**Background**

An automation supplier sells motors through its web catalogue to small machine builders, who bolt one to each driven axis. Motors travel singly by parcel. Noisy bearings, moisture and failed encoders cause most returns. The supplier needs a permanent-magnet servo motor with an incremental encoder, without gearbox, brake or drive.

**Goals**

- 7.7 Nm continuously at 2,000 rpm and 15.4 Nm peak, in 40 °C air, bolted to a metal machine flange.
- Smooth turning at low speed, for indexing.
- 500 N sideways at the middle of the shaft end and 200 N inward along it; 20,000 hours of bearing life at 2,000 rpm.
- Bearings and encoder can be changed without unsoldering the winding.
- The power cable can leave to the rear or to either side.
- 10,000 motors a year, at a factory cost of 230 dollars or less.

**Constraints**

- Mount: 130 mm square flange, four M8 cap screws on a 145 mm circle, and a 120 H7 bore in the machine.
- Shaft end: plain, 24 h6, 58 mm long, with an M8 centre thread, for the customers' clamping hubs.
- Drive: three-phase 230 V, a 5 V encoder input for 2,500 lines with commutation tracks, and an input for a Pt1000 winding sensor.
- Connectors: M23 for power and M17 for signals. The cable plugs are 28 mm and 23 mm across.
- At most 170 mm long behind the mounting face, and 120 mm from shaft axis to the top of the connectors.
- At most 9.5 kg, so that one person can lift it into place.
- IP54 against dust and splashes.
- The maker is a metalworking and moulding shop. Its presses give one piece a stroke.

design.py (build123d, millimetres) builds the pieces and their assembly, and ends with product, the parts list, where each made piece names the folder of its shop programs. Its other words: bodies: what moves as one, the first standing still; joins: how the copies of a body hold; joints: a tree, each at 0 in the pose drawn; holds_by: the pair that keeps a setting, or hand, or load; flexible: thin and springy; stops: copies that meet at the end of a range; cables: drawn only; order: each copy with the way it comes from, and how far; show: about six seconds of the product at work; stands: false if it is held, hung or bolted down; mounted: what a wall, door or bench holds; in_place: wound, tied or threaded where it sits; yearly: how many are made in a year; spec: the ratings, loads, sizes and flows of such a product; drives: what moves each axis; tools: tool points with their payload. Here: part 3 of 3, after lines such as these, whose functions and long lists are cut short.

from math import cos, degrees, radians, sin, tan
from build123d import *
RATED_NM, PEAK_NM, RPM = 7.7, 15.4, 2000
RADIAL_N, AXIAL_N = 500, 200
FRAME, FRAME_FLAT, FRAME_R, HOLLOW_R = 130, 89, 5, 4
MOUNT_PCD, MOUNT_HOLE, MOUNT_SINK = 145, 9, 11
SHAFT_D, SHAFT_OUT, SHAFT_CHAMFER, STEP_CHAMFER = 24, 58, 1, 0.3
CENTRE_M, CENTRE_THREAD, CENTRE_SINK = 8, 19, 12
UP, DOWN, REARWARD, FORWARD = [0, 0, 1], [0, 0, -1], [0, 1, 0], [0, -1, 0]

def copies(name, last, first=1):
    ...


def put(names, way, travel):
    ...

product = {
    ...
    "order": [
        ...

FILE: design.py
        {"group": "encoder", "steps": [
            {"put": ["Encoder body-1", "Encoder hub-1", "Encoder disc-1", "Encoder board-1", "Encoder cap-1"]},
            put("Encoder tether-1", FORWARD, 20),
            put("Tether screw-1", DOWN, 15),
            put("Tether screw-2", UP, 15)]},
        {"put": ["Front shield-1"]},
        put(["Front inner ring-1", "Front outer ring-1", "Front balls-1", *copies("Front bearing seal", 2)], FORWARD, 35),
        put("Circlip-1", FORWARD, 20),
        put("Shield O-ring-1", REARWARD, 10),
        put("@rotor", REARWARD, 100),
        put("Snap ring-1", FORWARD, 75),
        put("@stator", REARWARD, 120),
        put("@rear end", REARWARD, 65),
        put(copies("Tie bolt", 4), REARWARD, 125),
        put("Winding plug-1", REARWARD, 30),
        put("@encoder", REARWARD, 40),
        put("Hub washer-1", REARWARD, 15),
        put("Hub screw-1", REARWARD, 30),
        put(copies("Tether washer", 2), REARWARD, 35),
        put(copies("Tether screw", 4, 3), REARWARD, 40),
        {"put": ["Encoder plug-1"], "path": [[0, 0, -10], [0, 20, 0]]},
        put("Cover gasket-1", REARWARD, 25),
        put("Encoder cover-1", REARWARD, 30),
        put(copies("Cover screw", 4), REARWARD, 35),
        put("Label-1", UP, 50),
    ],
    "show": [
        {"move": {"swivel": -90}, "seconds": 0.8},
        {"move": {"shaft": 90}, "seconds": 0.6},
        {"move": {"shaft": 360}, "seconds": 0.8},
        {"move": {"shaft": 1440}, "seconds": 2, "steady": True},
        {"move": {"shaft": 0}, "seconds": 1.5},
        {"move": {"swivel": 0}, "seconds": 0.8},
    ],
    "stands": False,
    "mounted": ["Front shield-1"],
    "spec": {
        "size": [FRAME, 209, 172.5],
        "grams": 8600,
        "mates": [["Front shield-1", f"PCD {MOUNT_PCD}"], ["Shaft-1", f"M{CENTRE_M}"]],
        "volts": 230, "watts": 1500, "ip": 54,
        "loads": [{"on": "Shaft-1", "newtons": RADIAL_N, "way": DOWN, "at": [0, -SHAFT_OUT / 2, FRAME / 2]},
                  {"on": "Shaft-1", "newtons": AXIAL_N, "way": REARWARD, "at": [0, -SHAFT_OUT, FRAME / 2]},
                  {"joint": "shaft", "newton_metres": PEAK_NM}],
    },
}
